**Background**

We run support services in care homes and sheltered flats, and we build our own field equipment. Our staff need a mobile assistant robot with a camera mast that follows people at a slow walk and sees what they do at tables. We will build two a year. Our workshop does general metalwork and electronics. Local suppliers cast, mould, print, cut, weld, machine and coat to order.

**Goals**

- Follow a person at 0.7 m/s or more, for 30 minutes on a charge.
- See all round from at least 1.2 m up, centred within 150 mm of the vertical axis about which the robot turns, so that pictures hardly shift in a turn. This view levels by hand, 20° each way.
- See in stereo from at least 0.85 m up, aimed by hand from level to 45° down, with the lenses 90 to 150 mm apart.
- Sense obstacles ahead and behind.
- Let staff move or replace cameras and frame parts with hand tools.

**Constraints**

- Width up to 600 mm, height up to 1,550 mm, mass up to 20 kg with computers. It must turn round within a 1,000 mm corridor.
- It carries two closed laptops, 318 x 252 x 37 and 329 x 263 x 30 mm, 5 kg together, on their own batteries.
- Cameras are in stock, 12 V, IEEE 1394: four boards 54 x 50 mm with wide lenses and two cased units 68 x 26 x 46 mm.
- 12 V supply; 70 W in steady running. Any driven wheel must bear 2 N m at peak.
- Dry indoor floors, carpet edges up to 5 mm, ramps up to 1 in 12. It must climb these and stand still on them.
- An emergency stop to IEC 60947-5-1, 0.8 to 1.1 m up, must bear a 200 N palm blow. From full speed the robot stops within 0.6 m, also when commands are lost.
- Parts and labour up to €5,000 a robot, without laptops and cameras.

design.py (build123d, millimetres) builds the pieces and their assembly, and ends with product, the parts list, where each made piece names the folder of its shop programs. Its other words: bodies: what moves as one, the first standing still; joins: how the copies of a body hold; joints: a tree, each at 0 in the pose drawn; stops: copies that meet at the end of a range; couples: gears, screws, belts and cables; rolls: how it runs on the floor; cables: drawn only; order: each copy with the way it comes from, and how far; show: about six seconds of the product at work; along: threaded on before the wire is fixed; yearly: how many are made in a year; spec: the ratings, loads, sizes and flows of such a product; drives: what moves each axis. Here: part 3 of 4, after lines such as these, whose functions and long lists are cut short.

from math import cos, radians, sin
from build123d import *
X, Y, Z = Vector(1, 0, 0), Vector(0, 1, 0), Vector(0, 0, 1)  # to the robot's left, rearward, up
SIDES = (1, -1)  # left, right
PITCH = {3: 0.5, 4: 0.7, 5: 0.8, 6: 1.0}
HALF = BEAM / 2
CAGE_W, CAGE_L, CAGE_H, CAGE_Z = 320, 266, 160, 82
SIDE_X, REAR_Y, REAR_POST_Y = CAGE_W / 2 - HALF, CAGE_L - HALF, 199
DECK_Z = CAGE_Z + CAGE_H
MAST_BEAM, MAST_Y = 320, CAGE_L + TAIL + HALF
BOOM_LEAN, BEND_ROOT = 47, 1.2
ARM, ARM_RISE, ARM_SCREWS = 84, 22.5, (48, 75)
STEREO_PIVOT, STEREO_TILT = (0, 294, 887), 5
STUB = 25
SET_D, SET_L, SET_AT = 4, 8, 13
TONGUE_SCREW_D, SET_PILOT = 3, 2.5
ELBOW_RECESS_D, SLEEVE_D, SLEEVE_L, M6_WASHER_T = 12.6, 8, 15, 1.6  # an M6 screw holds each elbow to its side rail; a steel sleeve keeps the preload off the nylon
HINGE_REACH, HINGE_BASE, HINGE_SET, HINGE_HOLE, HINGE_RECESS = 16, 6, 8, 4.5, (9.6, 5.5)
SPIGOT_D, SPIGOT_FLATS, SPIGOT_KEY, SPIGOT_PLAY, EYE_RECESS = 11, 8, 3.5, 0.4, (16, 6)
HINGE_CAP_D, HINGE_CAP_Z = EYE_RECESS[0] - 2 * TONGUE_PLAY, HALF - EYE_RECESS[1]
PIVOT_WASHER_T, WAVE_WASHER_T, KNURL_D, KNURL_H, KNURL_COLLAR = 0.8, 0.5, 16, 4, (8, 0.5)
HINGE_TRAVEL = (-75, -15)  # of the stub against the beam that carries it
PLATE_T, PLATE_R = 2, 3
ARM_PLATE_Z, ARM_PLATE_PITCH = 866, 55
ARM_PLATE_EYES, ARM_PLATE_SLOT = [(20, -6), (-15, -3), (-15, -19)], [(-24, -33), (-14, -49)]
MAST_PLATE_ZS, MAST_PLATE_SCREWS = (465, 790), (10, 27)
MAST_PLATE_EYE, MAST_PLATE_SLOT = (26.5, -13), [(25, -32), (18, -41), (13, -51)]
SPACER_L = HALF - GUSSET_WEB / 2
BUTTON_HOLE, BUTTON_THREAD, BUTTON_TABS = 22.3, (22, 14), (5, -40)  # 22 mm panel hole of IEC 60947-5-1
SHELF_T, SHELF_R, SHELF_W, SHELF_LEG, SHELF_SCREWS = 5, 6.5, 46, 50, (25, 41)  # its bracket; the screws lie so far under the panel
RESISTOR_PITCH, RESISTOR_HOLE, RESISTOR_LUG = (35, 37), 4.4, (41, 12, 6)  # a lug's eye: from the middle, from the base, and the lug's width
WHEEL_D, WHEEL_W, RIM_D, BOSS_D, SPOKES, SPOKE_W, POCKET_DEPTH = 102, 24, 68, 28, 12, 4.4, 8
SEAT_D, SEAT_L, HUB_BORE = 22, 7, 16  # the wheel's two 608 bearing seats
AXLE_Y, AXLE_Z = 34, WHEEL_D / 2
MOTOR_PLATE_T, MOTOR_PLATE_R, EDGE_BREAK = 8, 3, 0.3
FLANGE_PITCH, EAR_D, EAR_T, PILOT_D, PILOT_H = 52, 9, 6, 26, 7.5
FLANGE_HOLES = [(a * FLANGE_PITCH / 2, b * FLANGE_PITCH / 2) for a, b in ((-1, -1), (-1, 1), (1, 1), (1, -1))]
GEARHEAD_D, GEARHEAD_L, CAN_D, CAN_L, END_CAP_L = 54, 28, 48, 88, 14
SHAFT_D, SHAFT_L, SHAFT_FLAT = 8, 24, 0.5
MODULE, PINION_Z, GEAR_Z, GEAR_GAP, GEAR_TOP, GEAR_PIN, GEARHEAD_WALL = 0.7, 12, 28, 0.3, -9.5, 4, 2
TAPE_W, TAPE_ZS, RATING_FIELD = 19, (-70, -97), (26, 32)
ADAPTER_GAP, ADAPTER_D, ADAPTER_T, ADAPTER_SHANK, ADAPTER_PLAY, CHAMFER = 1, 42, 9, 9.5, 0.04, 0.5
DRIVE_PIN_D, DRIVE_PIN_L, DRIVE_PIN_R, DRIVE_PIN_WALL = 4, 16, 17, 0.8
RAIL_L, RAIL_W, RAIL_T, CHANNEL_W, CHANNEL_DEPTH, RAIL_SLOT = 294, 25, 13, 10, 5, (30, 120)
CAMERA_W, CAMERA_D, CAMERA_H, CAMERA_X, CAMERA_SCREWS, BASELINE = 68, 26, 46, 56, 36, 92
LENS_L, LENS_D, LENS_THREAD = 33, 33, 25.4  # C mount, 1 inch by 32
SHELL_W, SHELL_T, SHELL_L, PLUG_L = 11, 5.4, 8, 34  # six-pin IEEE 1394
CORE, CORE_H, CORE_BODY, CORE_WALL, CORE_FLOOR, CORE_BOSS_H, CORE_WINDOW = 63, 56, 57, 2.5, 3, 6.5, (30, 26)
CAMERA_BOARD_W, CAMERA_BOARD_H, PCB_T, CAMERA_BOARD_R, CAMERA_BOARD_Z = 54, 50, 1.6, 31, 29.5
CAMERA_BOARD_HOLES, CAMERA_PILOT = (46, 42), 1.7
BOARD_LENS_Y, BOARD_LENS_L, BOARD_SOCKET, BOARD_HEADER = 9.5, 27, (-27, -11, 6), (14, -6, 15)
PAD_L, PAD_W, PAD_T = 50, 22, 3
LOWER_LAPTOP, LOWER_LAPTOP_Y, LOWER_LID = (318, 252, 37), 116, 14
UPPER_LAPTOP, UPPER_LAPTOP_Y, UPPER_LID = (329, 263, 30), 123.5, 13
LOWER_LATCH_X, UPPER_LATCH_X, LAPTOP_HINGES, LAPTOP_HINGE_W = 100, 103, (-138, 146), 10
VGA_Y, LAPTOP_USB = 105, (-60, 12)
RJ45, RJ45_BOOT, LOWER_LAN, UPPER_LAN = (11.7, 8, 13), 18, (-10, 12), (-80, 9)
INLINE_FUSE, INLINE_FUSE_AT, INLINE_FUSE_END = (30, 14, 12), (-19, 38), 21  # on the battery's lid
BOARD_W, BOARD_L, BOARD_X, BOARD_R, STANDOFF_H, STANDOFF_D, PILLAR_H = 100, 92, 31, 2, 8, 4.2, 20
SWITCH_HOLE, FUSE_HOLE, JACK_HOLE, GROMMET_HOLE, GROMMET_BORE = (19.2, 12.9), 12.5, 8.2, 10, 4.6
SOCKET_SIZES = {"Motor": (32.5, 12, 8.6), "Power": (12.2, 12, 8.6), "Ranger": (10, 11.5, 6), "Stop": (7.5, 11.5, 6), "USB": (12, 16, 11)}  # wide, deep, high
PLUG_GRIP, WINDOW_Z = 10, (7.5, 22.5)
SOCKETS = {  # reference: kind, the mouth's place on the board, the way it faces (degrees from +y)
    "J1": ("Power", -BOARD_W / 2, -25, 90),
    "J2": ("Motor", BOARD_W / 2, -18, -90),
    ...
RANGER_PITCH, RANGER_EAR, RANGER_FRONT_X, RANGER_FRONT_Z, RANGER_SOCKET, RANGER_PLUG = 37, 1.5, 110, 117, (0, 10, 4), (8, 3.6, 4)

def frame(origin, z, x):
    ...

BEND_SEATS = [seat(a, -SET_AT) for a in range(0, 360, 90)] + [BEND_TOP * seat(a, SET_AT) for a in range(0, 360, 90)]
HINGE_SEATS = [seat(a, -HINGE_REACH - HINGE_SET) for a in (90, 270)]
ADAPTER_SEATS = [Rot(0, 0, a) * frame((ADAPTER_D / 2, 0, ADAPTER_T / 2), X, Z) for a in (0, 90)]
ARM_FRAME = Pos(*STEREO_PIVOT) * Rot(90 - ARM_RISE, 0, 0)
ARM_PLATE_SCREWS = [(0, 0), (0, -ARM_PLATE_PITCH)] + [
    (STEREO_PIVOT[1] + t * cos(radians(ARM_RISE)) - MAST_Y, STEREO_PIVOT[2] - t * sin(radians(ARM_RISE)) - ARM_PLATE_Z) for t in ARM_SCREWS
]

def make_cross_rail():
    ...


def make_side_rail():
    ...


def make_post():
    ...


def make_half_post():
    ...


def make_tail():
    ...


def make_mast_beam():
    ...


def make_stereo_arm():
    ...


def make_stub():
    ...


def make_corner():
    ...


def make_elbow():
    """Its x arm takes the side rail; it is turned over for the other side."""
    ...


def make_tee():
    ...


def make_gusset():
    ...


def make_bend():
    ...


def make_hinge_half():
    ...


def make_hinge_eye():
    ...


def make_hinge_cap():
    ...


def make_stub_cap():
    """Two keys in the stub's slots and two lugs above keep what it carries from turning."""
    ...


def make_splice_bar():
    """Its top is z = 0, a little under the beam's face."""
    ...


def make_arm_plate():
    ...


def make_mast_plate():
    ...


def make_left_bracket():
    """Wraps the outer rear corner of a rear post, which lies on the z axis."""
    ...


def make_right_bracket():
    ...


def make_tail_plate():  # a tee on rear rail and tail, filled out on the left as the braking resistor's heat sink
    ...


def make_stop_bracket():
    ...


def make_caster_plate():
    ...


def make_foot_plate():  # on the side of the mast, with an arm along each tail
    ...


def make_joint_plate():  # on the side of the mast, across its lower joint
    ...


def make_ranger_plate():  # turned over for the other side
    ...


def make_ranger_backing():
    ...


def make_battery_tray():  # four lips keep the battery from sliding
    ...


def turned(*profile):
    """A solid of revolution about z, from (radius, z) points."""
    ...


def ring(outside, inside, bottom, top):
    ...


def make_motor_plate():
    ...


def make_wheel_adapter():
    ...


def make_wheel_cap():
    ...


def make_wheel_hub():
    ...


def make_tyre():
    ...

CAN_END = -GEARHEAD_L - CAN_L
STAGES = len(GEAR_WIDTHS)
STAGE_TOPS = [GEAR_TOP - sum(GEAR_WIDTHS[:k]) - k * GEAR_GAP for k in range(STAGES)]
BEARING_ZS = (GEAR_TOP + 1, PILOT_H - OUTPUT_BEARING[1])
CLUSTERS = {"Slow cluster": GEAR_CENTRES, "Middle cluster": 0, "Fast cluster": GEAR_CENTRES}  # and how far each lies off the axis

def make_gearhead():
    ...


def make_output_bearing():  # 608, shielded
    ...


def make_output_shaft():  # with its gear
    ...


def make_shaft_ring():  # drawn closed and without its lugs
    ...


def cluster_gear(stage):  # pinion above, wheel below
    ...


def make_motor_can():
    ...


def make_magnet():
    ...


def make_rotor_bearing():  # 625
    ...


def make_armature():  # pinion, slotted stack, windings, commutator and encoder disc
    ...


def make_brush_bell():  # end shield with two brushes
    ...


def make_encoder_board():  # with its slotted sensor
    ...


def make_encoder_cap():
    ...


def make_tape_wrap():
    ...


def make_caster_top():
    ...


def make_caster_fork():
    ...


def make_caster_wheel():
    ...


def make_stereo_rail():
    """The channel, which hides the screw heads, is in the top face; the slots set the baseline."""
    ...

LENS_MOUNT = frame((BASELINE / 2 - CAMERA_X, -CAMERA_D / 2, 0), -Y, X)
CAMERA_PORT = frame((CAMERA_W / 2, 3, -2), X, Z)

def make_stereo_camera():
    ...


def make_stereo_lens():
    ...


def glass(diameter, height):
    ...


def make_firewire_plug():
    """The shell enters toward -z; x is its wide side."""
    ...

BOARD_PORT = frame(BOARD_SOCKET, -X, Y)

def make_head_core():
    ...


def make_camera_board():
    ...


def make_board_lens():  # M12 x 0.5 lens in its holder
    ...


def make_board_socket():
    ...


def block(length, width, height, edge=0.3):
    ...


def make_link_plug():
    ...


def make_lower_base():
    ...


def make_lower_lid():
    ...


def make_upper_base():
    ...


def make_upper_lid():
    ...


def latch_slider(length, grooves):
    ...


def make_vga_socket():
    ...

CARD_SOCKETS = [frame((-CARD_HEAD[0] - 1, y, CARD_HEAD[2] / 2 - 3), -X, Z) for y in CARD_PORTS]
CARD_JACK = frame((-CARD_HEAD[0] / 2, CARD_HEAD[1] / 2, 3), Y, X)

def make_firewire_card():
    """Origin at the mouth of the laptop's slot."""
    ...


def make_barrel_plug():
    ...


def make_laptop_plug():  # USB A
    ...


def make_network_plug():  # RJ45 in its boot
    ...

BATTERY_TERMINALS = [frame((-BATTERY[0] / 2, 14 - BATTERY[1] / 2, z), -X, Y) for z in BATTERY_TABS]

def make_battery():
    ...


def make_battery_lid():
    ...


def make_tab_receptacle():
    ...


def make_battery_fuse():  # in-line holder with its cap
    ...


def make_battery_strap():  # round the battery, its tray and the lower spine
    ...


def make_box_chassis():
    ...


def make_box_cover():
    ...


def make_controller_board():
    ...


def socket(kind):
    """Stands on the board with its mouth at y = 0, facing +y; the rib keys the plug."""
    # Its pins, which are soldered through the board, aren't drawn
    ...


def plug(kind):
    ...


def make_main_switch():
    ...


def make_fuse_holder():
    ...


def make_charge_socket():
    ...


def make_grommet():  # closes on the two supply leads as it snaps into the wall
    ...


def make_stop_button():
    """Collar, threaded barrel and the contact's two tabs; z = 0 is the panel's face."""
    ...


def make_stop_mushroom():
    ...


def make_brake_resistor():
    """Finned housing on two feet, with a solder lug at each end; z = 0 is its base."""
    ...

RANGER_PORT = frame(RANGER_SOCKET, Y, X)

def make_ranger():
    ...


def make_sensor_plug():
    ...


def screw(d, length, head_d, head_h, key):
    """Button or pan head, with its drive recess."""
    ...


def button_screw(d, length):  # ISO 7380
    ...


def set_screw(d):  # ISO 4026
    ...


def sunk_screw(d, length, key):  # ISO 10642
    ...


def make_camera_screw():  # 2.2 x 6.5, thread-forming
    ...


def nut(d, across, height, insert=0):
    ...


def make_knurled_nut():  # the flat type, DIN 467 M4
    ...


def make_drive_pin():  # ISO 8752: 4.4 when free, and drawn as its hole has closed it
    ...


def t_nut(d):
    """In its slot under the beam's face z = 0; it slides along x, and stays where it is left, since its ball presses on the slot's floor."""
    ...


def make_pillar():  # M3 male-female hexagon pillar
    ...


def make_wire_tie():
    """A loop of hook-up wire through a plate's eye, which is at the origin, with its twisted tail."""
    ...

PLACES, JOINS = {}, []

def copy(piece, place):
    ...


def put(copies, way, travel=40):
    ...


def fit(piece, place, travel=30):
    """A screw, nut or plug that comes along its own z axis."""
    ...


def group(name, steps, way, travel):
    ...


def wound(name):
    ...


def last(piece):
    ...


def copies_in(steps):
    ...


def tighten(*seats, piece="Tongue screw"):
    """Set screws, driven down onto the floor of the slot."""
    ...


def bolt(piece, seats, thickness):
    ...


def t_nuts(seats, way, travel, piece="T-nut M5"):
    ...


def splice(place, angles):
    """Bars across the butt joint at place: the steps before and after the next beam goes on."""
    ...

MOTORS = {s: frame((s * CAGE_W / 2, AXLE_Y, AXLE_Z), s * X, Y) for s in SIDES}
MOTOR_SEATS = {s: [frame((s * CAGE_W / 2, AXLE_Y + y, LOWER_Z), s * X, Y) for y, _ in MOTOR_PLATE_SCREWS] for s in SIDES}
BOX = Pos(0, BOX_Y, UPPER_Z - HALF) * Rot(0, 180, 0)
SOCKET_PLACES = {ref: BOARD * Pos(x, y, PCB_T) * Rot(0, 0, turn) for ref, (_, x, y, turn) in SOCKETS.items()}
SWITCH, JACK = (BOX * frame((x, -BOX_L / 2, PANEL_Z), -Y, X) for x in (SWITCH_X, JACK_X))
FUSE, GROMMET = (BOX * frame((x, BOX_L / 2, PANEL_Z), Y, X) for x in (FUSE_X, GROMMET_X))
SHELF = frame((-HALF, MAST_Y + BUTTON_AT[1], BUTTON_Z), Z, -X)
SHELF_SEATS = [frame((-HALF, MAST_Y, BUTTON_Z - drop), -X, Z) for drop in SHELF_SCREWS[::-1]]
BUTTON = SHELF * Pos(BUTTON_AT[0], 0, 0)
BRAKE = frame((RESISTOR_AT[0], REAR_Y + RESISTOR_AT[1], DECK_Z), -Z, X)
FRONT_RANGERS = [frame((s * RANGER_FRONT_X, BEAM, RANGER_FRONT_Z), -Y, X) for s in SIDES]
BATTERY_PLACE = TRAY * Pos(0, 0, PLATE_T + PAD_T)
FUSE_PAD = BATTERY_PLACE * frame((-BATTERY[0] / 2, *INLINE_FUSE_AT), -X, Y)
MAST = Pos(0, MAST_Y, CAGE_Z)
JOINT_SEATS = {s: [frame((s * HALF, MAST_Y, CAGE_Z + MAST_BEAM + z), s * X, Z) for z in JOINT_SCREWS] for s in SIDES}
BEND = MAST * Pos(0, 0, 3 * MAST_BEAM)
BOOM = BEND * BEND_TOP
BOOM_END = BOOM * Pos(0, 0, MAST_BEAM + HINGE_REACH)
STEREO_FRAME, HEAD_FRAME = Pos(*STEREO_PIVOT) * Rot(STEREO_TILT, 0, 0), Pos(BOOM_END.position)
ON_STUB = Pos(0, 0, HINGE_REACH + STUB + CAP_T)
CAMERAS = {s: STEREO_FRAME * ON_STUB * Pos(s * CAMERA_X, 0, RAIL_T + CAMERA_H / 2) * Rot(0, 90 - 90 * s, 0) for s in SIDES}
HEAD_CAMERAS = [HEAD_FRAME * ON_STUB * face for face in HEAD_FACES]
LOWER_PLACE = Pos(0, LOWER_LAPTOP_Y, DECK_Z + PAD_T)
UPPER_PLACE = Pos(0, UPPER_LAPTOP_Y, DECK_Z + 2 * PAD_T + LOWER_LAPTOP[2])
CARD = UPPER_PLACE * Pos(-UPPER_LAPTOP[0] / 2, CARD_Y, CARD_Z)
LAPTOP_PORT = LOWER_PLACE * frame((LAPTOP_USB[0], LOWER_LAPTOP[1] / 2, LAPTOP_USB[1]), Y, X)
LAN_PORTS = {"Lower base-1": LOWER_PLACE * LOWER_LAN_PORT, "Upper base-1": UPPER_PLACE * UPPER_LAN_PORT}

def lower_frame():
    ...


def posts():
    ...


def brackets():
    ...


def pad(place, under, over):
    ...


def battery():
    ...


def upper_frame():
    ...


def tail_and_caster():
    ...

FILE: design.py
def drive(s):
    motor, n = MOTORS[s], SIDES.index(s) + 1
    unit = [copy(piece, motor) for piece in ("Gearhead", "Output shaft", "Shaft ring", "Motor can", "Armature", "Brush bell", "Encoder board", "Encoder cap")]
    unit += [copy(piece, motor * Pos(x, 0, z)) for (piece, x), z in zip(CLUSTERS.items(), STAGE_TOPS)]
    unit += [copy("Output bearing", motor * Pos(0, 0, z)) for z in BEARING_ZS]
    unit += [copy("Rotor bearing", motor * Pos(0, 0, z)) for z in (-GEARHEAD_L - 5, CAN_END)]
    unit += [copy("Magnet", motor * Rot(0, 0, a)) for a in (25, 205)]
    steps = [{"put": unit}]
    for z in TAPE_ZS:
        steps += wound(copy("Tape wrap", motor * Pos(0, 0, z)))
        JOINS.append([last("Tape wrap"), f"Motor can-{n}", "glue"])
    steps += put(copy("Motor plate", frame((s * (CAGE_W + MOTOR_PLATE_T) / 2 - MOTOR_PLATE_T / 2, AXLE_Y, AXLE_Z), X, Y)), s * X)
    steps += bolt("Screw M4x14", [motor * Pos(x, y, 0) for x, y in FLANGE_HOLES], MOTOR_PLATE_T)
    steps = group(f"drive {n}", steps, s * X, 150) + bolt("Screw M5x14", MOTOR_SEATS[s], MOTOR_PLATE_T)

    adapter = motor * Pos(0, 0, MOTOR_PLATE_T + ADAPTER_GAP)
    wheel = adapter * Pos(0, 0, ADAPTER_T + WHEEL_W / 2)
    pinned = [{"put": [copy("Wheel adapter", adapter)]}] + fit("Drive pin", adapter * Pos(-DRIVE_PIN_R, 0, 0.5), 20)
    JOINS.append([f"Drive pin-{n}", f"Wheel adapter-{n}", "press"])
    turning = group(f"adapter {n}", pinned, s * X, 20)
    for place, flat in zip(ADAPTER_SEATS, (SHAFT_FLAT, 0.01)):
        turning += fit("Set screw", adapter * place * Pos(0, 0, (SHAFT_D - ADAPTER_D) / 2 - flat + SET_L), 25)
    turning += put([copy("Wheel hub", wheel), copy("Tyre", wheel)], s * X) + fit("Wheel cap", wheel * Pos(0, 0, WHEEL_W / 2 - SEAT_L))
    turning += fit("Cap screw", wheel * Pos(0, 0, WHEEL_W / 2))
    JOINS.extend([screw, f"Wheel adapter-{n}", "glue"] for screw in copies_in(turning) if "screw" in screw)  # thread locker
    return steps + turning, [f"Output shaft-{n}", f"Shaft ring-{n}"] + copies_in(turning)


def hinge_half(piece, place):
    return put(copy(piece, place), Plane(place).z_dir) + tighten(*[place * p for p in HINGE_SEATS])

def mast():
    steps = [step for s in SIDES for step in t_nuts(JOINT_SEATS[s][:2], Z, MAST_BEAM)]
    for k, plate_z in enumerate(MAST_PLATE_ZS, 1):
        joint = MAST * Pos(0, 0, k * MAST_BEAM)
        before, after = splice(joint, (0, 90, 180, 270))
        seats = [frame((0, MAST_Y + HALF, plate_z - z), Y, Z) for z in MAST_PLATE_SCREWS[::-1]]
        steps += before + put(copy("Mast beam", joint), Z) + after + t_nuts(seats, Z, MAST_BEAM)
        steps += fit("Mast plate", frame((0, MAST_Y + HALF, plate_z), Y, -X)) + bolt("Screw M5x8", seats, PLATE_T)
        if k == 1:  # the lower joint, before the next splice closes the slots
            for s in SIDES:
                place = frame((s * (HALF + PLATE_T / 2) - PLATE_T / 2, MAST_Y, CAGE_Z + MAST_BEAM), X, Y)
                steps += t_nuts(JOINT_SEATS[s][2:], Z, MAST_BEAM) + put(copy("Joint plate", place), s * X) + bolt("Screw M5x8", JOINT_SEATS[s], PLATE_T)

    seats = {s: [frame((s * HALF, MAST_Y + y, ARM_PLATE_Z + z), s * X, Z if k < 2 else Plane(ARM_FRAME).z_dir) for k, (y, z) in enumerate(ARM_PLATE_SCREWS)] for s in SIDES}
    arm = [{"put": [copy("Stereo arm", ARM_FRAME * Pos(0, 0, -HINGE_REACH - ARM))]}] + hinge_half("Hinge eye", ARM_FRAME)
    for s in SIDES:
        steps += t_nuts(seats[s][1::-1], Z, MAST_BEAM)
        arm += t_nuts(seats[s][2:], -Plane(ARM_FRAME).z_dir, ARM)
        arm += put(copy("Arm plate", frame((s * (HALF + PLATE_T / 2) - PLATE_T / 2, MAST_Y, ARM_PLATE_Z), X, Y)), s * X) + bolt("Screw M5x8", seats[s][2:], PLATE_T)
    steps += group("stereo arm", arm, -Y, 70) + bolt("Screw M5x8", seats[1][:2] + seats[-1][:2], PLATE_T)
    steps += t_nuts(SHELF_SEATS, Z, MAST_BEAM) + put(copy("Stop bracket", SHELF), -X) + bolt("Screw M5x12", SHELF_SEATS, SHELF_T)
    steps += put([copy("Stop button", BUTTON), copy("Stop mushroom", BUTTON)], Z, 50) + fit("Button nut", BUTTON * Pos(0, 0, -SHELF_T) * Rot(180, 0, 0), 45)
    steps += fit("Bend", BEND) + tighten(*[BEND * p for p in BEND_SEATS[:4]])
    return steps + fit("Mast beam", BOOM) + tighten(*[BEND * p for p in BEND_SEATS[4:]]) + hinge_half("Hinge half", BOOM_END)


def stub(pivot, piece):
    half = pivot * Rot(0, 180, 0)
    return [{"put": [copy("Stub", pivot * Pos(0, 0, HINGE_REACH))]}] + hinge_half(piece, half) + fit("Stub cap", pivot * Pos(0, 0, HINGE_REACH + STUB))


def clamp(half):
    """Screw, cap and nut of the hinge half at that place; the thread and the nut's face are greased."""
    under_head, under_cap = half * frame((HALF - HINGE_RECESS[1], 0, 0), X, Y), half * frame((-HINGE_CAP_Z, 0, 0), -X, Y)
    steps = fit("Washer M4", under_head) + bolt("Pivot screw", [under_head], PIVOT_WASHER_T) + fit("Hinge cap", under_cap)
    return steps + bolt("Wave washer", [under_cap], EYE_RECESS[1]) + bolt("Knurled nut", [under_cap], EYE_RECESS[1] + WAVE_WASHER_T)


def firewire_plug(place, into, piece="FireWire plug"):
    steps = fit(piece, place, 15)
    JOINS.append([last(piece), into, "press"])  # held by its contact springs, and pulled by hand
    return steps


def stereo_rig():
    base, up = STEREO_FRAME * ON_STUB, Plane(STEREO_FRAME).z_dir
    rails = base * Rot(180, 0, 0), base * Pos(0, 0, 2 * RAIL_T + CAMERA_H)
    holes = [Pos(s * CAMERA_X + a * CAMERA_SCREWS / 2, 0, 0) for s in SIDES for a in SIDES]
    steps = stub(STEREO_FRAME, "Hinge half") + put(copy("Stereo rail", rails[0]), up) + bolt("Rail screw", [base], RAIL_T)
    for s in SIDES:
        lens = CAMERAS[s] * LENS_MOUNT
        steps += put(copy("Stereo camera", CAMERAS[s]), up) + put([copy("Stereo lens", lens), copy("Stereo glass", lens * Pos(0, 0, LENS_L - 8))], Plane(lens).z_dir)
        JOINS.append([last("Stereo glass"), last("Stereo lens"), "glue"])
        steps += firewire_plug(CAMERAS[s] * CAMERA_PORT, last("Stereo camera"))
    steps += bolt("Screw M4x14", [rails[0] * h for h in holes], -CHANNEL_DEPTH)
    return steps + put(copy("Stereo rail", rails[1]), up) + bolt("Screw M4x14", [rails[1] * h for h in holes], -CHANNEL_DEPTH)


def head():
    base = HEAD_FRAME * ON_STUB
    steps = stub(HEAD_FRAME, "Hinge eye") + fit("Head core", base) + bolt("Washer M6", [base], CORE_BOSS_H) + bolt("Screw M6x20", [base], CORE_BOSS_H + M6_WASHER_T)
    for board in HEAD_CAMERAS:
        lens = board * Pos(0, BOARD_LENS_Y, 0)
        unit = [copy("Camera board", board), copy("Board lens", lens), copy("Board glass", lens * Pos(0, 0, BOARD_LENS_L - 3))]
        unit += [copy("Board socket", board * BOARD_PORT), copy("Board header", board * Pos(*BOARD_HEADER)), copy("Board choke", board * Pos(-21, 1, PCB_T))]
        unit += [copy("Board chip", board * Pos(x, y, PCB_T)) for x, y in ((-16, 12), (-2, -12), (17, 12))]
        unit += [copy("Board capacitor", board * Pos(x, y, PCB_T) * Rot(0, 0, turn)) for x, y, turn in ((-14.3, -1, 90), (-13, 21, 0))]
        unit += [copy("Board can", board * Pos(-9.3, -3.5, PCB_T))]
        # The camera's maker screws the lens holder to the board and the lens into it
        JOINS.extend([[unit[1], unit[0], "glue"], [unit[2], unit[1], "glue"]] + [[part, unit[0], "solder"] for part in unit[3:]])
        steps += put(unit, Plane(board).z_dir)
        steps += bolt("Camera screw", [board * Pos(a * CAMERA_BOARD_HOLES[0] / 2, b * CAMERA_BOARD_HOLES[1] / 2, 0) for a in SIDES for b in SIDES], PCB_T)
    for k, board in enumerate(HEAD_CAMERAS, 1):
        steps += firewire_plug(board * BOARD_PORT, f"Board socket-{k}", "Link plug" if k > 1 else "FireWire plug")
    return steps


def laptops():
    steps = pad(Pos(0, HALF + 1, DECK_Z), "Cross rail-3", "Lower base-1")
    for x, rail in ((SIDE_X - 1, "Side rail-4"), (1 - SIDE_X, "Side rail-5"), (0, "Side rail-6")):
        steps += pad(Pos(x, 190, DECK_Z) * Rot(0, 0, 90), rail, "Lower base-1")
    front = frame((0, 2 - LOWER_LAPTOP[1] / 2, LOWER_LAPTOP[2] - LOWER_LID / 2 - 0.5), -Y, X)
    unit = [copy("Lower base", LOWER_PLACE), copy("Lower lid", LOWER_PLACE)] + [copy("Lower latch", LOWER_PLACE * front * Pos(s * (LOWER_LATCH_X - 6), 0, 0)) for s in SIDES]
    steps += put(unit, Z, 30)
    for x, y in ((a * 120, b * 80) for a in SIDES for b in SIDES):
        steps += pad(LOWER_PLACE * Pos(x, y, LOWER_LAPTOP[2]), "Lower lid-1", "Upper base-1")
    width, length, height = UPPER_LAPTOP
    unit = [copy("Upper base", UPPER_PLACE), copy("Upper lid", UPPER_PLACE)]
    unit += [copy("Upper latch", UPPER_PLACE * frame((UPPER_LATCH_X, 2 - length / 2, height - UPPER_LID / 2 - 0.5), -Y, X))]
    unit += [copy("Laptop hinge", UPPER_PLACE * Pos(x, length / 2 - 4.5, height - UPPER_LID)) for x in LAPTOP_HINGES]
    unit += [copy("VGA socket", UPPER_PLACE * frame((width / 2 - 1, VGA_Y, 9), X, Y))]
    steps += put(unit, Z, 30) + put(copy("FireWire card", CARD), -X, 90)
    # The card sits on its pins and ejects; the VGA socket is soldered to the board inside the base
    JOINS.extend([["FireWire card-1", "Upper base-1", "press"], ["VGA socket-1", "Upper base-1", "solder"]])
    for port in CARD_SOCKETS:
        steps += firewire_plug(CARD * port, "FireWire card-1")
    for base, port in LAN_PORTS.items():
        steps += firewire_plug(port, base, "Network plug")
    return steps + firewire_plug(CARD * CARD_JACK, "FireWire card-1", "Barrel plug") + firewire_plug(LAPTOP_PORT, "Lower base-1", "Laptop plug")


ORDER = lower_frame() + posts() + brackets() + battery() + upper_frame() + tail_and_caster()
(left_drive, LEFT_WHEEL), (right_drive, RIGHT_WHEEL) = drive(1), drive(-1)
ORDER += left_drive + right_drive + mast()
STEREO_STEPS, HEAD_STEPS, STEREO_CLAMP = stereo_rig(), head(), clamp(STEREO_FRAME * Rot(0, 180, 0))
ORDER += group("stereo rig", STEREO_STEPS, -X, 30) + STEREO_CLAMP + group("head", HEAD_STEPS, -X, 30) + clamp(BOOM_END) + laptops()
ORDER += wound(copy("Wire tie", Pos(MAST_PLATE_EYE[0], MAST_Y + HALF + PLATE_T / 2, MAST_PLATE_ZS[0] + MAST_PLATE_EYE[1]) * Rot(0, 0, 35)))
ORDER += wound(copy("Wire tie", Pos(HALF + PLATE_T / 2, MAST_Y + ARM_PLATE_EYES[0][0], ARM_PLATE_Z + ARM_PLATE_EYES[0][1]) * Rot(0, 0, 90)))
ORDER += wound(copy("Bundle tape", frame((111, 163, 114), (0, 3, 4), X)))
JOINS += [["Wire tie-1", "Mast plate-1", "linked"], ["Wire tie-2", "Arm plate-1", "linked"]]

# ---------------------------------------------------------------- cables


def at(place, x=0, y=0, z=0, way=Z, body="frame"):
    """A cable's end or a point on its way, in a copy's own frame, with the way it runs there."""
    return [body, list((place * Pos(x, y, z)).position), list((place * Pos(way)).position - place.position)]


def in_box(*points):
    return [tuple((BOX * Pos(*p)).position) for p in points]


def cable(d, finish, *points):
    return {"d": d, "finish": finish, "through": [p if isinstance(p, list) else ["frame", list(p)] for p in points]}


def carried(body, *points):
    return [[body, list(p)] for p in points]


def inlet(s):
    """One of the two supply leads, round to the control box's rear wall and through its grommet."""
    x = s * GROMMET_BORE / 4
    return [at(GROMMET, -12, 0, 27 + s, X), at(GROMMET, x, 0, 14, -Z), at(GROMMET, x, 0, -6, -Z)]


def ranger_lead(place):
    return at(place * RANGER_PORT, z=RANGER_PLUG[2])


def plug_end(ref, way, x=0):
    return at(SOCKET_PLACES[ref], x, PLUG_GRIP, SOCKET_SIZES[SOCKETS[ref][0]][2] / 2, way * Y)


def strand(points, phase, radius=1.2, lay=48):
    """One wire of a twisted pair that follows the points."""
    path = Edge.make_spline([Vector(p) for p in points])
    count = 4 * round(path.length / lay)
    marks = [path.location_at(k / count, frame_method=FrameMethod.CORRECTED) for k in range(count + 1)]
    return [tuple((m * Rot(0, 0, phase + 90 * k) * Pos(radius, 0, 0)).position) for k, m in enumerate(marks)]


POWER_RUN = [
    (-72, 44, 131), (-30, 35, 124), (1, 35, 121), (36, 56, 118), (58, 98, 110), (84, 132, 104), (103, 154, 103), (106, 163, 114), (107, 173, 128), (108, 181, 148),
    (106, 172, 168), (104, 156, 162), (107, 166, 140), (111, 169, 124), (111, 163, 114), (113, 154, 103), (122, 128, 92), (125, 96, 97), (122, 88, 117), (119, 112, 120),
    (118, 138, 104), (116, 155, 105), (116, 163, 114), (117, 171, 128), (118, 168, 156), (117, 163, 180), (112, 178, 198), (99, 197, 201),
]
STOP_RUN = [
    (-10, 438, 916), (6, 430, 890), (8, 429, 860), (3, 425, 825), (-3, 425, 780), (-3, 423, 700), (-2, 422, 600), (0, 423, 510), (14, 428, 470), (29, 432, 452), (20, 430, 430), (2, 425, 405),
    (-4, 422, 350), (-10, 423, 290), (-22, 412, 255), (-25, 370, 215), (-22, 310, 197), (-26, 272, 196), (-41, 245, 207), (-46, 210, 206),
]
BRAKE_RUN = [(-21, 57, 187), (-16, 70, 181), (4, 120, 181), (24, 170, 181), (42, 215, 185)]
TO_CARD = [(-60, 302, 270), (-142, 276, 275), (-194, 222, 276), (-232, 150, 289)]
TAB_END, FUSE_TAB, SWITCH_TAB, JACK_TAB = 15, -34, -17, -13

# Supply: 12 V from the 7 Ah battery, through the 10 A fuse on its lid and the main switch to J1, 10.8 A peak; plugs 12 A, all of its wires 1.5 mm2.
#   The charge socket joins before the switch, through its own 3.15 A fuse. The controller measures the supply and stops the drives under 11 V.
#   A diode feeds everything but the motors, the relay's coil too, so a reversed battery drives under 1 mA.
# Stop button: latching, normally closed, by J10 in series with the coil of the 16 A relay K1, 33 mA, and with the watchdog's transistor. The controller strobes the watchdog
#   at each valid command. The button, a pulled plug, 200 ms without a strobe, a reset or the controller itself drops K1, which cuts both bridges off the battery and brakes.
#   The controller reads the button, and starts again only on a new command.
# Brake: K1's rest contact lays the motors' rail, by J12, on the 1 ohm 100 W resistor under the tail plate: 5.1 A and 2 m/s2 from 0.8 m/s, a stop in 0.3 m, or 0.46 m with the time-out.
#   Wheeled by hand at 1 m/s, the robot puts 43 W into it; with the plug of J12 pulled it rolls free. There is no holding brake.
# Precharge: K1 closes through 22 ohm, on 0.6 A. A MOSFET bridges that resistor about 0.16 s later, and opens whenever the coil loses its supply, as a second cut-off.
#   The controller measures the motors' rail, and drives only if it fell within 30 ms of the last stop and then rose slowly: that finds a welded contact, an open brake and a shorted MOSFET.
# 12 V motors, behind K1: the bridge of U1 to the left motor by J2, that of U2 to the right one by J3; 2.3 A rated, 1.1 ohm. U1 and U2 chop at 5 A, which gives 2 N m.
#   The controller ramps at 1.5 m/s2, and drops K1 after 2 s of stall; a 2.5 A resettable fuse in each motor's lead opens if it doesn't.
# 12 V cameras: 1.5 A resettable fuse, J4, the card's DC plug, then the three 1394 cables and the head's three links; 0.6 A.
#   These cables slide in their wire ties, so the coils give the slack for both hinges.
# 5 V from the board's step-down module, 0.2 of 0.5 A: controller, both encoders (in the motor leads, J2 and J3), four rangers (J6 and J7 rear, J8 and J9 front).
# Commands: the upper laptop, which has the cameras, by an Ethernet lead to the lower one, and that by USB to J5. The laptops run on their own batteries.
CABLES = [
    cable(
        5, "#b4b4b0 plastic", at(HEAD_CAMERAS[0] * BOARD_PORT, z=PLUG_L, body="head"), *carried("head", (-34, 250, 1322)), (-25, 272, 1278), (-10, 304, 1220), (5, 343, 1148), (17, 383, 1082),
        (21, 406, 1030), (20, 424, 950), (9, 441, 860), (14, 438, 780), (24, 432, 700), (33, 432, 590), (38, 433, 500), (39, 432, 452), (35, 424, 410), (24, 400, 383),
        (4, 367, 374), (-17, 322, 402), (-24, 309, 441), (-8, 320, 489), (20, 351, 506), (42, 396, 492), (46, 419, 452), (37, 415, 390), (15, 384, 347), (-25, 362, 320),
        (-85, 312, 297), (-148, 280, 285), (-192, 226, 285), (-222, 160, 295), (-246, 124, 303), (-264, 99, 306), (-255, 78, 302), at(CARD * CARD_SOCKETS[2], z=PLUG_L, way=-Z),
    ),
    cable(
        4.5, "#d2c8b0 plastic", at(CAMERAS[1] * CAMERA_PORT, z=PLUG_L, body="stereo rig"), *carried("stereo rig", (152, 302, 962)), (168, 338, 955), (155, 378, 944), (105, 405, 927), (58, 420, 909),
        (28, 432, 888), (20, 441, 860), (20, 433, 780), (16, 427, 700), (19, 427, 600), (28, 426, 500), (32, 425, 452), (30, 420, 412), (21, 394, 386), (-5, 368, 381), (-70, 374, 400),
        (-108, 390, 470), (-70, 377, 533), (-10, 381, 528), (28, 398, 508), (40, 424, 482), (45, 434, 452), (46, 450, 400), (50, 452, 329), (56, 414, 281), (34, 350, 265),
        *TO_CARD, (-262, 112, 297), (-280, 82, 300), (-264, 60, 300), at(CARD * CARD_SOCKETS[1], z=PLUG_L, way=-Z),
    ),
    cable(
        4.5, "#d2c8b0 plastic", at(CAMERAS[-1] * CAMERA_PORT, z=PLUG_L, body="stereo rig"), *carried("stereo rig", (-150, 299, 964), (-162, 324, 950)), (-148, 345, 930), (-116, 362, 917), (-78, 382, 908),
        (-40, 408, 896), (-12, 432, 884), (4, 436, 860), (5, 430, 780), (9, 428, 652), (14, 428, 550), (26, 432, 485), (40, 426, 452), (49, 426, 438), (65, 413, 424), (90, 393, 403),
        (120, 367, 371), (131, 341, 361), (120, 323, 373), (92, 328, 398), (55, 345, 456), (49, 368, 491), (51, 408, 484), (50, 428, 452), (58, 442, 399), (66, 435, 336), (64, 406, 278),
        (38, 344, 259), *[(x, y + 2, z - 6) for x, y, z in TO_CARD], (-268, 112, 291), (-290, 72, 297), (-270, 44, 300), at(CARD * CARD_SOCKETS[0], z=PLUG_L, way=-Z),
    ),
    *[
        cable(2.5, "#f0e4dc plastic", at(a * Pos(*BOARD_HEADER), 3, 0, 2.5, X, "head"), at(a, 32, -8, 14, Vector(1, 0, -1), "head"), at(b * BOARD_PORT, z=3, way=-Z, body="head"))
        for a, b in zip(HEAD_CAMERAS, HEAD_CAMERAS[1:])
    ],
    cable(
        6, "black rubber", at(MOTORS[1], CAN_D / 2 + 3, 0, CAN_END - END_CAP_L / 2, X), (41, 85, 61), (42, 86, 89), (27, 63, 107), (-5, 52, 117), (-44, 54, 126), (-106, 58, 141),
        (-152, 76, 149), (-195, 92, 152), (-211, 104, 178), (-189, 108, 200), (-140, 107, 203), plug_end("J2", -1),
    ),
    cable(
        6, "black rubber", at(MOTORS[-1], CAN_D / 2 + 3, 0, CAN_END - END_CAP_L / 2, X), (-45, 87, 63), (-64, 87, 90), (-94, 70, 116), (-140, 72, 134), (-190, 105, 140),
        (-215, 128, 170), (-192, 141, 199), (-140, 143, 203), plug_end("J3", -1),
    ),
    cable(
        2.2, "#d8281c plastic", at(BATTERY_PLACE * BATTERY_TERMINALS[1], z=TAB_END), (-85, 94, 163), (-91, 138, 159), (-77, 157, 153),
        at(FUSE_PAD, INLINE_FUSE_END, 0, PAD_T + INLINE_FUSE[2] / 2, -X),
    ),
    cable(
        2.2, "#d8281c plastic", at(FUSE_PAD, -INLINE_FUSE_END, 0, PAD_T + INLINE_FUSE[2] / 2, -X), (-74, 88, 151), (-88, 70, 151), (-88, 51, 143), *strand(POWER_RUN, 0), *inlet(-1),
        *in_box((-68, 24, 20), (-62, 0, 22), (-52, -16, 19)), at(SWITCH, -3.5, 1.2, SWITCH_TAB),
    ),
    cable(
        2.2, "black rubber", at(BATTERY_PLACE * BATTERY_TERMINALS[0], z=TAB_END), (-88, 76, 128), (-89, 56, 128), *strand(POWER_RUN, 180), *inlet(1),
        *in_box((-66, 24, 12), (-64, 0, 9), (-58, -20, 9), (-43, -27, 10)), plug_end("J1", -1, -2.5),
    ),
    cable(2.2, "#d8281c plastic", at(FUSE, 3, 0, FUSE_TAB, -Z), *in_box((-44, 0, 15), (-48, -18, 14.5)), at(SWITCH, -3.5, -1.2, SWITCH_TAB)),
    cable(2.2, "#d8281c plastic", at(SWITCH, 3.5, 0, SWITCH_TAB, -Z), plug_end("J1", -1, 2.5)),
    cable(1.4, "#d8281c plastic", at(JACK, 1.5, 0, JACK_TAB, -Z), *in_box((-65, -20, 16), (-53, -2, 16)), at(FUSE, -3, 0, FUSE_TAB)),
    cable(1.4, "black rubber", at(JACK, -1.5, 0, JACK_TAB, -Z), *in_box((-68, -26, 11), (-56, -26, 6), (-42, -29, 7.5)), plug_end("J1", -1, -4.3)),
    cable(3, "black rubber", plug_end("J4", 1), (-67, 205, 203), (-95, 225, 201), (-135, 228, 200), (-172, 221, 214), (-182, 180, 268), (-181, 138, 294), at(CARD * CARD_JACK, z=20, way=-Z)),
    cable(4, "black rubber", plug_end("J5", 1), (-8, 240, 200), (-34, 286, 210), (-54, 301, 234), (-59, 286, 254), at(LAPTOP_PORT, z=20, way=-Z)),
    cable(4, "black rubber", at(LAN_PORTS["Upper base-1"], z=RJ45_BOOT), (-68, 292, 288), (-40, 295, 274), (-15, 280, 260), at(LAN_PORTS["Lower base-1"], z=RJ45_BOOT, way=-Z)),
    cable(1.5, "black rubber", ranger_lead(PLACES["Ranger"][2]), (66, 268, 160), (10, 228, 188), (-18, 200, 200), plug_end("J6", -1)),
    cable(1.5, "black rubber", ranger_lead(PLACES["Ranger"][3]), (-72, 268, 160), (-45, 228, 193), (-36, 200, 202), plug_end("J7", -1)),
    *[
        cable(1.5, "black rubber", ranger_lead(place), (s * 120, 26, 155), (s * 129, 31, 190), (s * 108, 34, 211), (s * 45, 35, 211), (s * 16, 44, 208), plug_end(ref, -1))
        for s, place, ref in zip(SIDES, FRONT_RANGERS, ("J8", "J9"))
    ],
    *[
        cable(
            1.4, "black rubber", at(BUTTON, -s * BUTTON_TABS[0], -1.4, BUTTON_TABS[1] + 2, -Y), (3 * s - 51, 432 - s, 928), (-30, 442 - s, 927 + s),
            *[(x + 0.9 * s, y, z) for x, y, z in STOP_RUN], plug_end("J10", -1, -1.25 * s),
        )
        for s in SIDES
    ],
    *[
        cable(
            2.2, "#e8e8e4 plastic", plug_end("J12", 1, 2.5 * s), (-23 + 2.5 * s, 58, 198), *[(x + 1.7 * s, y, z) for x, y, z in BRAKE_RUN], *way,
            at(BRAKE, s * RESISTOR_LUG[0], 0, RESISTOR_LUG[1] + RESISTOR_LUG[2] / 2, -Z),
        )
        for s, way in zip(SIDES, ([(70, 258, 195), (100, 290, 203)], [(44, 262, 195), (28, 292, 203)]))
    ],
]

if __name__ == "__main__":

    def each(name, piece):
        return [place * piece for place in PLACES[name]]

    assembly = Compound(children=[
        *each("Cross rail", make_cross_rail()),  # Cross rail
        *each("Side rail", make_side_rail()),  # Side rail
        *each("Post", make_post()),  # Post
        *each("Half post", make_half_post()),  # Half post
        *each("Tail", make_tail()),  # Tail
        *each("Mast beam", make_mast_beam()),  # Mast beam
        *each("Stereo arm", make_stereo_arm()),  # Stereo arm
        *each("Stub", make_stub()),  # Stub
        *each("Corner", make_corner()),  # Corner
        *each("Elbow", make_elbow()),  # Elbow
        *each("Tee", make_tee()),  # Tee
        *each("Gusset", make_gusset()),  # Gusset
        *each("Bend", make_bend()),  # Bend
        *each("Hinge half", make_hinge_half()),  # Hinge half
        *each("Hinge eye", make_hinge_eye()),  # Hinge eye
        *each("Hinge cap", make_hinge_cap()),  # Hinge cap
        *each("Stub cap", make_stub_cap()),  # Stub cap
        *each("Splice bar", make_splice_bar()),  # Splice bar
        *each("Arm plate", make_arm_plate()),  # Arm plate
        *each("Mast plate", make_mast_plate()),  # Mast plate
        *each("Left bracket", make_left_bracket()),  # Left bracket
        *each("Right bracket", make_right_bracket()),  # Right bracket
        *each("Caster plate", make_caster_plate()),  # Caster plate
        *each("Tail plate", make_tail_plate()),  # Tail plate
        *each("Foot plate", make_foot_plate()),  # Foot plate
        *each("Joint plate", make_joint_plate()),  # Joint plate
        *each("Ranger plate", make_ranger_plate()),  # Ranger plate
        *each("Ranger backing", make_ranger_backing()),  # Ranger backing
        *each("Stop bracket", make_stop_bracket()),  # Stop bracket
        *each("Battery tray", make_battery_tray()),  # Battery tray
        *each("Motor plate", make_motor_plate()),  # Motor plate
        *each("Wheel adapter", make_wheel_adapter()),  # Wheel adapter
        *each("Wheel cap", make_wheel_cap()),  # Wheel cap
        *each("Stereo rail", make_stereo_rail()),  # Stereo rail
        *each("Head core", make_head_core()),  # Head core
        *each("Box chassis", make_box_chassis()),  # Box chassis
        *each("Box cover", make_box_cover()),  # Box cover
        *each("Controller board", make_controller_board()),  # Controller board
        *each("Wheel hub", make_wheel_hub()),  # Wheel hub
        *each("Tyre", make_tyre()),  # Tyre
        *each("Gearhead", make_gearhead()),  # Gearhead
        *each("Output bearing", make_output_bearing()),  # Output bearing
        *each("Output shaft", make_output_shaft()),  # Output shaft
        *each("Shaft ring", make_shaft_ring()),  # Shaft ring
        *each("Slow cluster", cluster_gear(0)),  # Slow cluster
        *each("Middle cluster", cluster_gear(1)),  # Middle cluster
        *each("Fast cluster", cluster_gear(2)),  # Fast cluster
        *each("Motor can", make_motor_can()),  # Motor can
        *each("Magnet", make_magnet()),  # Magnet
        *each("Rotor bearing", make_rotor_bearing()),  # Rotor bearing
        *each("Armature", make_armature()),  # Armature
        *each("Brush bell", make_brush_bell()),  # Brush bell
        *each("Encoder board", make_encoder_board()),  # Encoder board
        *each("Encoder cap", make_encoder_cap()),  # Encoder cap
        *each("Tape wrap", make_tape_wrap()),  # Tape wrap
        *each("Caster top", make_caster_top()),  # Caster top
        *each("Caster fork", make_caster_fork()),  # Caster fork
        *each("Caster wheel", make_caster_wheel()),  # Caster wheel
        *each("Stereo camera", make_stereo_camera()),  # Stereo camera
        *each("Stereo lens", make_stereo_lens()),  # Stereo lens
        *each("Stereo glass", glass(14, 4)),  # Stereo glass
        *each("FireWire plug", make_firewire_plug()),  # FireWire plug
        *each("Camera board", make_camera_board()),  # Camera board
        *each("Board lens", make_board_lens()),  # Board lens
        *each("Board glass", glass(8, 2)),  # Board glass
        *each("Board socket", make_board_socket()),  # Board socket
        *each("Board header", block(6, 9, 5)),  # Board header
        *each("Board choke", block(9, 9, 5)),  # Board choke
        *each("Board chip", block(8, 8, 1.2)),  # Board chip
        *each("Board capacitor", block(6, 4, 3)),  # Board capacitor
        *each("Board can", turned((0, 0), (2.5, 0), (2.5, 5), (2, 5.5), (0, 5.5))),  # Board can
        *each("Link plug", make_link_plug()),  # Link plug
        *each("Lower base", make_lower_base()),  # Lower base
        *each("Lower lid", make_lower_lid()),  # Lower lid
        *each("Lower latch", latch_slider(10, 3)),  # Lower latch
        *each("Upper base", make_upper_base()),  # Upper base
        *each("Upper lid", make_upper_lid()),  # Upper lid
        *each("Upper latch", latch_slider(24, 8)),  # Upper latch
        *each("Laptop hinge", block(LAPTOP_HINGE_W, 9, UPPER_LID, 1.2)),  # Laptop hinge
        *each("VGA socket", make_vga_socket()),  # VGA socket
        *each("FireWire card", make_firewire_card()),  # FireWire card
        *each("Barrel plug", make_barrel_plug()),  # Barrel plug
        *each("Laptop plug", make_laptop_plug()),  # Laptop plug
        *each("Network plug", make_network_plug()),  # Network plug
        *each("Pad", block(PAD_L, PAD_W, PAD_T)),  # Pad
        *each("Battery", make_battery()),  # Battery
        *each("Battery lid", make_battery_lid()),  # Battery lid
        *each("Tab receptacle", make_tab_receptacle()),  # Tab receptacle
        *each("Minus receptacle", make_tab_receptacle()),  # Minus receptacle
        *each("Battery fuse", make_battery_fuse()),  # Battery fuse
        *each("Battery strap", make_battery_strap()),  # Battery strap
        *each("Motor socket", socket("Motor")),  # Motor socket
        *each("Power socket", socket("Power")),  # Power socket
        *each("Ranger socket", socket("Ranger")),  # Ranger socket
        *each("Stop socket", socket("Stop")),  # Stop socket
        *each("USB socket", socket("USB")),  # USB socket
        *each("Motor plug", plug("Motor")),  # Motor plug
        *each("Power plug", plug("Power")),  # Power plug
        *each("Ranger plug", plug("Ranger")),  # Ranger plug
        *each("Stop plug", plug("Stop")),  # Stop plug
        *each("USB plug", plug("USB")),  # USB plug
        *each("Main switch", make_main_switch()),  # Main switch
        *each("Stop button", make_stop_button()),  # Stop button
        *each("Stop mushroom", make_stop_mushroom()),  # Stop mushroom
        *each("Button nut", nut(BUTTON_THREAD[0], 27, 5)),  # Button nut
        *each("Brake resistor", make_brake_resistor()),  # Brake resistor
        *each("Fuse holder", make_fuse_holder()),  # Fuse holder
        *each("Charge socket", make_charge_socket()),  # Charge socket
        *each("Socket nut", nut(8, 13, 4)),  # Socket nut
        *each("Grommet", make_grommet()),  # Grommet
        *each("Ranger", make_ranger()),  # Ranger
        *each("Sensor plug", make_sensor_plug()),  # Sensor plug
        *each("Bundle tape", ring(18, 17, -6, 6)),  # Bundle tape

        *each("Wire tie", make_wire_tie()),  # Wire tie
        *each("Set screw", set_screw(SET_D)),  # Set screw
        *each("Tongue screw", set_screw(TONGUE_SCREW_D)),  # Tongue screw
        *each("Cap screw", sunk_screw(5, 16, 3)),  # Cap screw
        *each("Rail screw", sunk_screw(6, 25, 4)),  # Rail screw
        *each("Camera screw", make_camera_screw()),  # Camera screw
        *each("Pivot screw", screw(4, 25, 8, 3.1, 2.5)),  # Pivot screw
        *each("Knurled nut", make_knurled_nut()),  # Knurled nut
        *each("Screw M3x6", button_screw(3, 6)),  # Screw M3x6
        *each("Screw M3x8", button_screw(3, 8)),  # Screw M3x8
        *each("Screw M4x12", button_screw(4, 12)),  # Screw M4x12
        *each("Screw M4x14", button_screw(4, 14)),  # Screw M4x14
        *each("Screw M5x8", button_screw(5, 8)),  # Screw M5x8
        *each("Screw M5x10", button_screw(5, 10)),  # Screw M5x10
        *each("Screw M5x12", button_screw(5, 12)),  # Screw M5x12
        *each("Screw M5x14", button_screw(5, 14)),  # Screw M5x14
        *each("Screw M5x25", button_screw(5, 25)),  # Screw M5x25
        *each("Screw M6x20", button_screw(6, 20)),  # Screw M6x20
        *each("Screw M6x25", button_screw(6, 25)),  # Screw M6x25
        *each("Washer M6", ring(12, 6.4, 0, M6_WASHER_T)),  # Washer M6
        *each("Wave washer", ring(9, 4.3, 0, WAVE_WASHER_T)),  # Wave washer
        *each("Washer M4", ring(9, 4.3, 0, PIVOT_WASHER_T)),  # Washer M4
        *each("Nut M4", nut(4, 7, 3.2, 1.8)),  # Nut M4
        *each("Nut M5", nut(5, 8, 4.7, 1.5)),  # Nut M5
        *each("T-nut M3", t_nut(3)),  # T-nut M3
        *each("T-nut M5", t_nut(5)),  # T-nut M5
        *each("Elbow sleeve", ring(SLEEVE_D, 6.2, 0, SLEEVE_L)),  # Elbow sleeve
        *each("Spacer", ring(9, 5.3, 0, SPACER_L)),  # Spacer
        *each("Drive pin", make_drive_pin()),  # Drive pin
        *each("Standoff", ring(STANDOFF_D, 3, 0, STANDOFF_H)),  # Standoff
        *each("Clinch nut", turned((1.5, -0.9), (STANDOFF_D / 2, -0.9), (STANDOFF_D / 2, 0), (3.15, 0), (3.15, 1.5), (1.5, 1.5))),  # Clinch nut
        *each("Pillar", make_pillar()),  # Pillar
        *each("Pillar washer", ring(7, 3.2, 0, PCB_T)),  # Pillar washer
    ])

# ---------------------------------------------------------------- product


def made(folder, material, finish):
    return {"folder": folder, "material": material, "finish": finish}


def bought(name, finish, material, grams, *threads):
    return {"bought": name, "finish": finish, "material": material, "grams": grams, **({"threads": list(threads)} if threads else {})}


def standard(name, finish="stainless steel"):
    return {"bought": name, "finish": finish}


def thread(d, start, end, male=False, pitch=None):
    return {"male": male, "d": d, "pitch": pitch or PITCH[d], "from": list(start), "to": list(end)}


def hinge(name, on, moves, at, axis, **more):
    return {"name": name, "type": "hinge", "on": on, "moves": moves, "at": list(at), "axis": list(axis), **more}


EXTRUSION, PLATE, SHEET, NYLON = "aluminium 6063-T6", "aluminium 6061-T6", "aluminium 5052-H32", "PA12"
SILVER, ANODISED, BLACK, STEEL = "aluminium", "#1a1a1c anodised", "#1c1c1e plastic", "steel"
GEARMOTOR = "brushed DC motor 12 V 20 W with spur gearbox 30:1, 8 mm ball-bearing shaft and encoder"
WHEEL, CASTER = "scooter wheel 102 x 24", "swivel caster, 60 mm rubber wheel, 30 kg"
BOARD_CAMERA, STEREO_LENS = "IEEE 1394 board camera 640 x 480 with wide lens, 12 V 1 W", "C-mount lens 6 mm"
LOWER_UNIT, UPPER_UNIT = "laptop 14 inch with its own battery", "laptop 15 inch with its own battery"
BATTERY_UNIT, STOP_UNIT = "sealed lead-acid battery 12 V 7 Ah", "emergency stop button to IEC 60947-5-1, 22 mm, latching push-pull, normally closed, 24 V 3 A"

# Each gearmotor: three cluster gears and the rotor follow the output shaft, 28:12 a stage.
BODIES = {"frame": ["Cross rail-1"], "left wheel": LEFT_WHEEL, "right wheel": RIGHT_WHEEL, "caster fork": ["Caster fork-1"], "caster wheel": ["Caster wheel-1"]}
BODIES |= {"stereo rig": copies_in(STEREO_STEPS + STEREO_CLAMP), "head": copies_in(HEAD_STEPS)}
JOINTS, COUPLES, DRIVES = [], [], []
for n, (s, side) in enumerate(zip(SIDES, ("left", "right")), 1):
    driver, driver_copy = f"{side} wheel", f"Output shaft-{n}"
    JOINTS.append(hinge(driver, "frame", driver, MOTORS[s].position, X))
    DRIVES.append({"joint": driver, "by": [f"Motor can-{n}", f"Armature-{n}"], "rated": 0.8, "peak": 2, "speed": 900, "brake": False})
    BODIES[f"{side} rotor"] = [f"Armature-{n}"]
    JOINTS.append(hinge(f"{side} rotor", "frame", f"{side} rotor", (MOTORS[s] * Pos(0, 0, -GEARHEAD_L - 2)).position, X))
    COUPLES.append({"follows": f"{side} rotor", "drive": driver, "ratio": (GEAR_Z / PINION_Z) ** STAGES, "between": [f"Armature-{n}", driver_copy], "unit": True})
    for (piece, x), z in zip(CLUSTERS.items(), STAGE_TOPS[1:]):
        body, name = f"{side} {piece.lower()}", f"{piece}-{n}"
        BODIES[body] = [name]
        JOINTS.append(hinge(body, "frame", body, (MOTORS[s] * Pos(x, 0, z)).position, X))
        COUPLES.append({"follows": body, "drive": driver, "ratio": -GEAR_Z / PINION_Z, "between": [name, driver_copy], "unit": True})
        driver, driver_copy = body, name

STEREO_RANGE = [a + 90 - ARM_RISE - STEREO_TILT for a in HINGE_TRAVEL]
HEAD_RANGE = [a + BOOM_LEAN for a in HINGE_TRAVEL]
STEREO_HALVES, HEAD_HALVES = ["Hinge eye-1", "Hinge half-2"], ["Hinge half-1", "Hinge eye-2"]

product = {
    "name": "Indoor assistant robot",
    "yearly": 2,
    "pieces": {
        "Cross rail": made("cross_rail", EXTRUSION, SILVER),
        "Side rail": made("side_rail", EXTRUSION, SILVER),
        "Post": made("post", EXTRUSION, SILVER),
        "Half post": made("half_post", EXTRUSION, SILVER),
        "Tail": made("tail", EXTRUSION, SILVER),
        "Mast beam": made("mast_beam", EXTRUSION, SILVER),
        "Stereo arm": made("stereo_arm", EXTRUSION, SILVER),
        "Stub": made("stub", EXTRUSION, SILVER),
        "Corner": made("corner", NYLON, BLACK),
        "Elbow": made("elbow", NYLON, BLACK),
        "Tee": made("tee", NYLON, BLACK),
        "Gusset": made("gusset", NYLON, BLACK),
        "Bend": made("bend", NYLON, BLACK),
        "Hinge half": made("hinge_half", NYLON, BLACK),
        "Hinge eye": made("hinge_eye", NYLON, BLACK),
        "Hinge cap": made("hinge_cap", NYLON, BLACK),
        "Stub cap": made("stub_cap", NYLON, BLACK),
        "Splice bar": made("splice_bar", PLATE, ANODISED),
        "Arm plate": made("arm_plate", SHEET, SILVER),
        "Mast plate": made("mast_plate", SHEET, SILVER),
        "Left bracket": made("left_bracket", SHEET, SILVER),
        "Right bracket": made("right_bracket", SHEET, SILVER),
        "Caster plate": made("caster_plate", SHEET, SILVER),
        "Tail plate": made("tail_plate", SHEET, SILVER),
        "Foot plate": made("foot_plate", SHEET, SILVER),
        "Joint plate": made("joint_plate", SHEET, SILVER),
        "Ranger plate": made("ranger_plate", SHEET, ANODISED),
        "Ranger backing": made("ranger_backing", SHEET, SILVER),
        "Stop bracket": made("stop_bracket", SHEET, SILVER),
        "Battery tray": made("battery_tray", SHEET, ANODISED),
        "Motor plate": made("motor_plate", PLATE, SILVER),
        "Wheel adapter": made("wheel_adapter", PLATE, SILVER),
        "Wheel cap": made("wheel_cap", PLATE, SILVER),
        "Stereo rail": made("stereo_rail", PLATE, ANODISED),
        "Head core": made("head_core", NYLON, "#d9d6cc plastic"),
        "Box chassis": made("box_chassis", SHEET, SILVER),
        "Box cover": made("box_cover", SHEET, SILVER),
        "Controller board": made("controller_board", "FR4", "green"),
        "Wheel hub": bought(WHEEL, "#b8bcc2 plastic", "PA6-GF30", 50),
        "Tyre": bought(WHEEL, "#9c1612 plastic", "TPU", 95),  # translucent
        "Gearhead": bought(GEARMOTOR, "aluminium", "aluminium A380", 95, *[thread(4, (x, y, 0), (x, y, -EAR_T)) for x, y in FLANGE_HOLES]),
        "Output bearing": bought(GEARMOTOR, STEEL, STEEL, 12),
        "Output shaft": bought(GEARMOTOR, STEEL, STEEL, 28),
        "Shaft ring": bought(GEARMOTOR, "blackened steel", STEEL, 0.2),
        **{piece: bought(GEARMOTOR, "blackened steel", STEEL, grams) for piece, grams in zip(CLUSTERS, (10, 7, 6))},
        "Motor can": bought(GEARMOTOR, "#6c6e6a paint", STEEL, 320),
        "Magnet": bought(GEARMOTOR, "dark grey paint", "ferrite", 41),
        "Rotor bearing": bought(GEARMOTOR, STEEL, STEEL, 5),
        "Armature": bought(GEARMOTOR, "copper", STEEL, 250),
        "Brush bell": bought(GEARMOTOR, BLACK, "PA6-GF30", 14),
        "Encoder board": bought(GEARMOTOR, "#1f7a3c plastic", "FR4", 5),
        "Encoder cap": bought(GEARMOTOR, "aluminium", "aluminium A380", 18),
        "Tape wrap": bought("red PVC tape, 19 wide", "#e0201a plastic", "PVC", 1),
        "Caster top": bought(CASTER, "#c9ab55 paint", STEEL, 70),
        "Caster fork": bought(CASTER, "#c9ab55 paint", STEEL, 80),
        "Caster wheel": bought(CASTER, "dark grey rubber", "PP", 50),
        "Stereo camera": bought(
            "IEEE 1394 stereo camera module, 12 V 1.5 W", "#1a1a1c paint", PLATE, 150, thread(LENS_THREAD, LENS_MOUNT.position, LENS_MOUNT.position + 12 * Y, pitch=0.794),
            *[thread(4, (a * CAMERA_SCREWS / 2, 0, b * CAMERA_H / 2), (a * CAMERA_SCREWS / 2, 0, b * (CAMERA_H / 2 - 8))) for a in SIDES for b in SIDES],
        ),
        "Stereo lens": bought(STEREO_LENS, "#141416 paint", PLATE, 55, thread(LENS_THREAD, (0, 0, 0), (0, 0, -4), male=True, pitch=0.794)),
        "Stereo glass": bought(STEREO_LENS, "#1c1640 plastic", "glass", 2),  # coated glass, as in the head's lenses
        "FireWire plug": bought("IEEE 1394 six-pin plug, moulded on its cable", "#f0381e plastic", "PVC", 8),
        "Camera board": bought(BOARD_CAMERA, "#2a7d46 plastic", "FR4", 14),
        "Board lens": bought(BOARD_CAMERA, "#111113 plastic", "PC", 8),
        "Board glass": bought(BOARD_CAMERA, "#1c1640 plastic", "glass", 0.3),
        "Board socket": bought(BOARD_CAMERA, "nickel", STEEL, 2),
        "Board header": bought(BOARD_CAMERA, "#eee8d8 plastic", "PA6", 0.4),
        "Board choke": bought(BOARD_CAMERA, "#2a2a2c plastic", "ferrite", 1.5),
        "Board chip": bought(BOARD_CAMERA, BLACK, "epoxy", 0.2),
        "Board capacitor": bought(BOARD_CAMERA, "#e8a020 plastic", "epoxy", 0.2),
        "Board can": bought(BOARD_CAMERA, "aluminium", "aluminium", 0.3),
        "Link plug": bought("IEEE 1394 six-pin plug, short body", "#eee8d8 plastic", "PA6", 2),
        "Lower base": bought(LOWER_UNIT, "#1b1b1d plastic", "PC-ABS", 1800),
        "Lower lid": bought(LOWER_UNIT, "#1f1f21 plastic", "PC-ABS", 650),
        "Lower latch": bought(LOWER_UNIT, "#55575a plastic", "ABS", 1),
        "Upper base": bought(UPPER_UNIT, "#1b1b1d plastic", "PC-ABS", 1850),
        "Upper lid": bought(UPPER_UNIT, "#262422 plastic", "PC-ABS", 680),
        "Upper latch": bought(UPPER_UNIT, "#3a3b3d plastic", "ABS", 1),
        "Laptop hinge": bought(UPPER_UNIT, "stainless steel", STEEL, 8),
        "VGA socket": bought(UPPER_UNIT, "nickel", STEEL, 4),
        "FireWire card": bought("CardBus IEEE 1394 card, three ports, 12 V input", "#2b2b30 plastic", "ABS", 55),
        "Barrel plug": bought("DC plug 3.5 x 1.35, 12 V 2 A", BLACK, "PVC", 3),
        "Laptop plug": bought("USB A plug, moulded on its cable", BLACK, "PVC", 6),
        "Network plug": bought("RJ45 plug, moulded on its crossover lead", BLACK, "PVC", 4),
        "Pad": bought("self-adhesive hook-and-loop pad 50 x 22, mated pair", "#2a2a2c plastic", "PA6", 1.5),
        "Battery": bought(BATTERY_UNIT, "#33373b plastic", "ABS", 2220),
        "Battery lid": bought(BATTERY_UNIT, "#d8601c plastic", "ABS", 80),
        "Tab receptacle": bought("insulated 4.8 push-on receptacle, 16 A", "#c8281e plastic", "PA6", 1),
        "Minus receptacle": bought("insulated 4.8 push-on receptacle, 16 A, black", BLACK, "PA6", 1),
        "Battery fuse": bought("in-line mini blade fuse holder with 10 A fuse, 32 V", BLACK, "PVC", 9),
        "Battery strap": bought("hook-and-loop strap, 25 wide", BLACK, "fabric", 8),
        "Motor socket": bought("six-way 5.08 header, 12 A", "#3f8f4f plastic", "PA6", 4),
        "Power socket": bought("two-way 5.08 header, 12 A", "#3f8f4f plastic", "PA6", 2),
        "Ranger socket": bought("three-way 2.5 header, 3 A", "#eee8d8 plastic", "PA6", 0.5),
        "Stop socket": bought("two-way 2.5 header, 3 A", "#eee8d8 plastic", "PA6", 0.4),
        "USB socket": bought("USB B socket", "nickel", STEEL, 4),
        "Motor plug": bought("six-way 5.08 crimp plug, 12 A", "#3f8f4f plastic", "PA6", 6),
        "Power plug": bought("two-way 5.08 crimp plug, 12 A", "#3f8f4f plastic", "PA6", 2),
        "Ranger plug": bought("three-way 2.5 crimp plug, 3 A", "#eee8d8 plastic", "PA6", 0.5),
        "Stop plug": bought("two-way 2.5 crimp plug, 3 A", "#eee8d8 plastic", "PA6", 0.4),
        "USB plug": bought("USB B plug, moulded on its cable", BLACK, "PVC", 5),
        "Main switch": bought("snap-in rocker switch 12 V 16 A", BLACK, "PA6", 5),
        "Stop button": bought(STOP_UNIT, "#e8c020 plastic", "PA6", 22, thread(BUTTON_THREAD[0], (0, 0, 0), (0, 0, -BUTTON_THREAD[1]), male=True, pitch=1)),
        "Stop mushroom": bought(STOP_UNIT, "#d8201a plastic", "PA6", 10),
        "Button nut": bought("lock nut M22 x 1", BLACK, "PA6-GF30", 2, thread(BUTTON_THREAD[0], (0, 0, 0), (0, 0, 5), pitch=1)),
        "Brake resistor": bought("aluminium-housed wirewound resistor 1 ohm 100 W", "#c9a23c anodised", "aluminium", 115),
        "Fuse holder": bought("snap-in fuse holder 5 x 20 with 3.15 A fuse", BLACK, "PA6", 7),
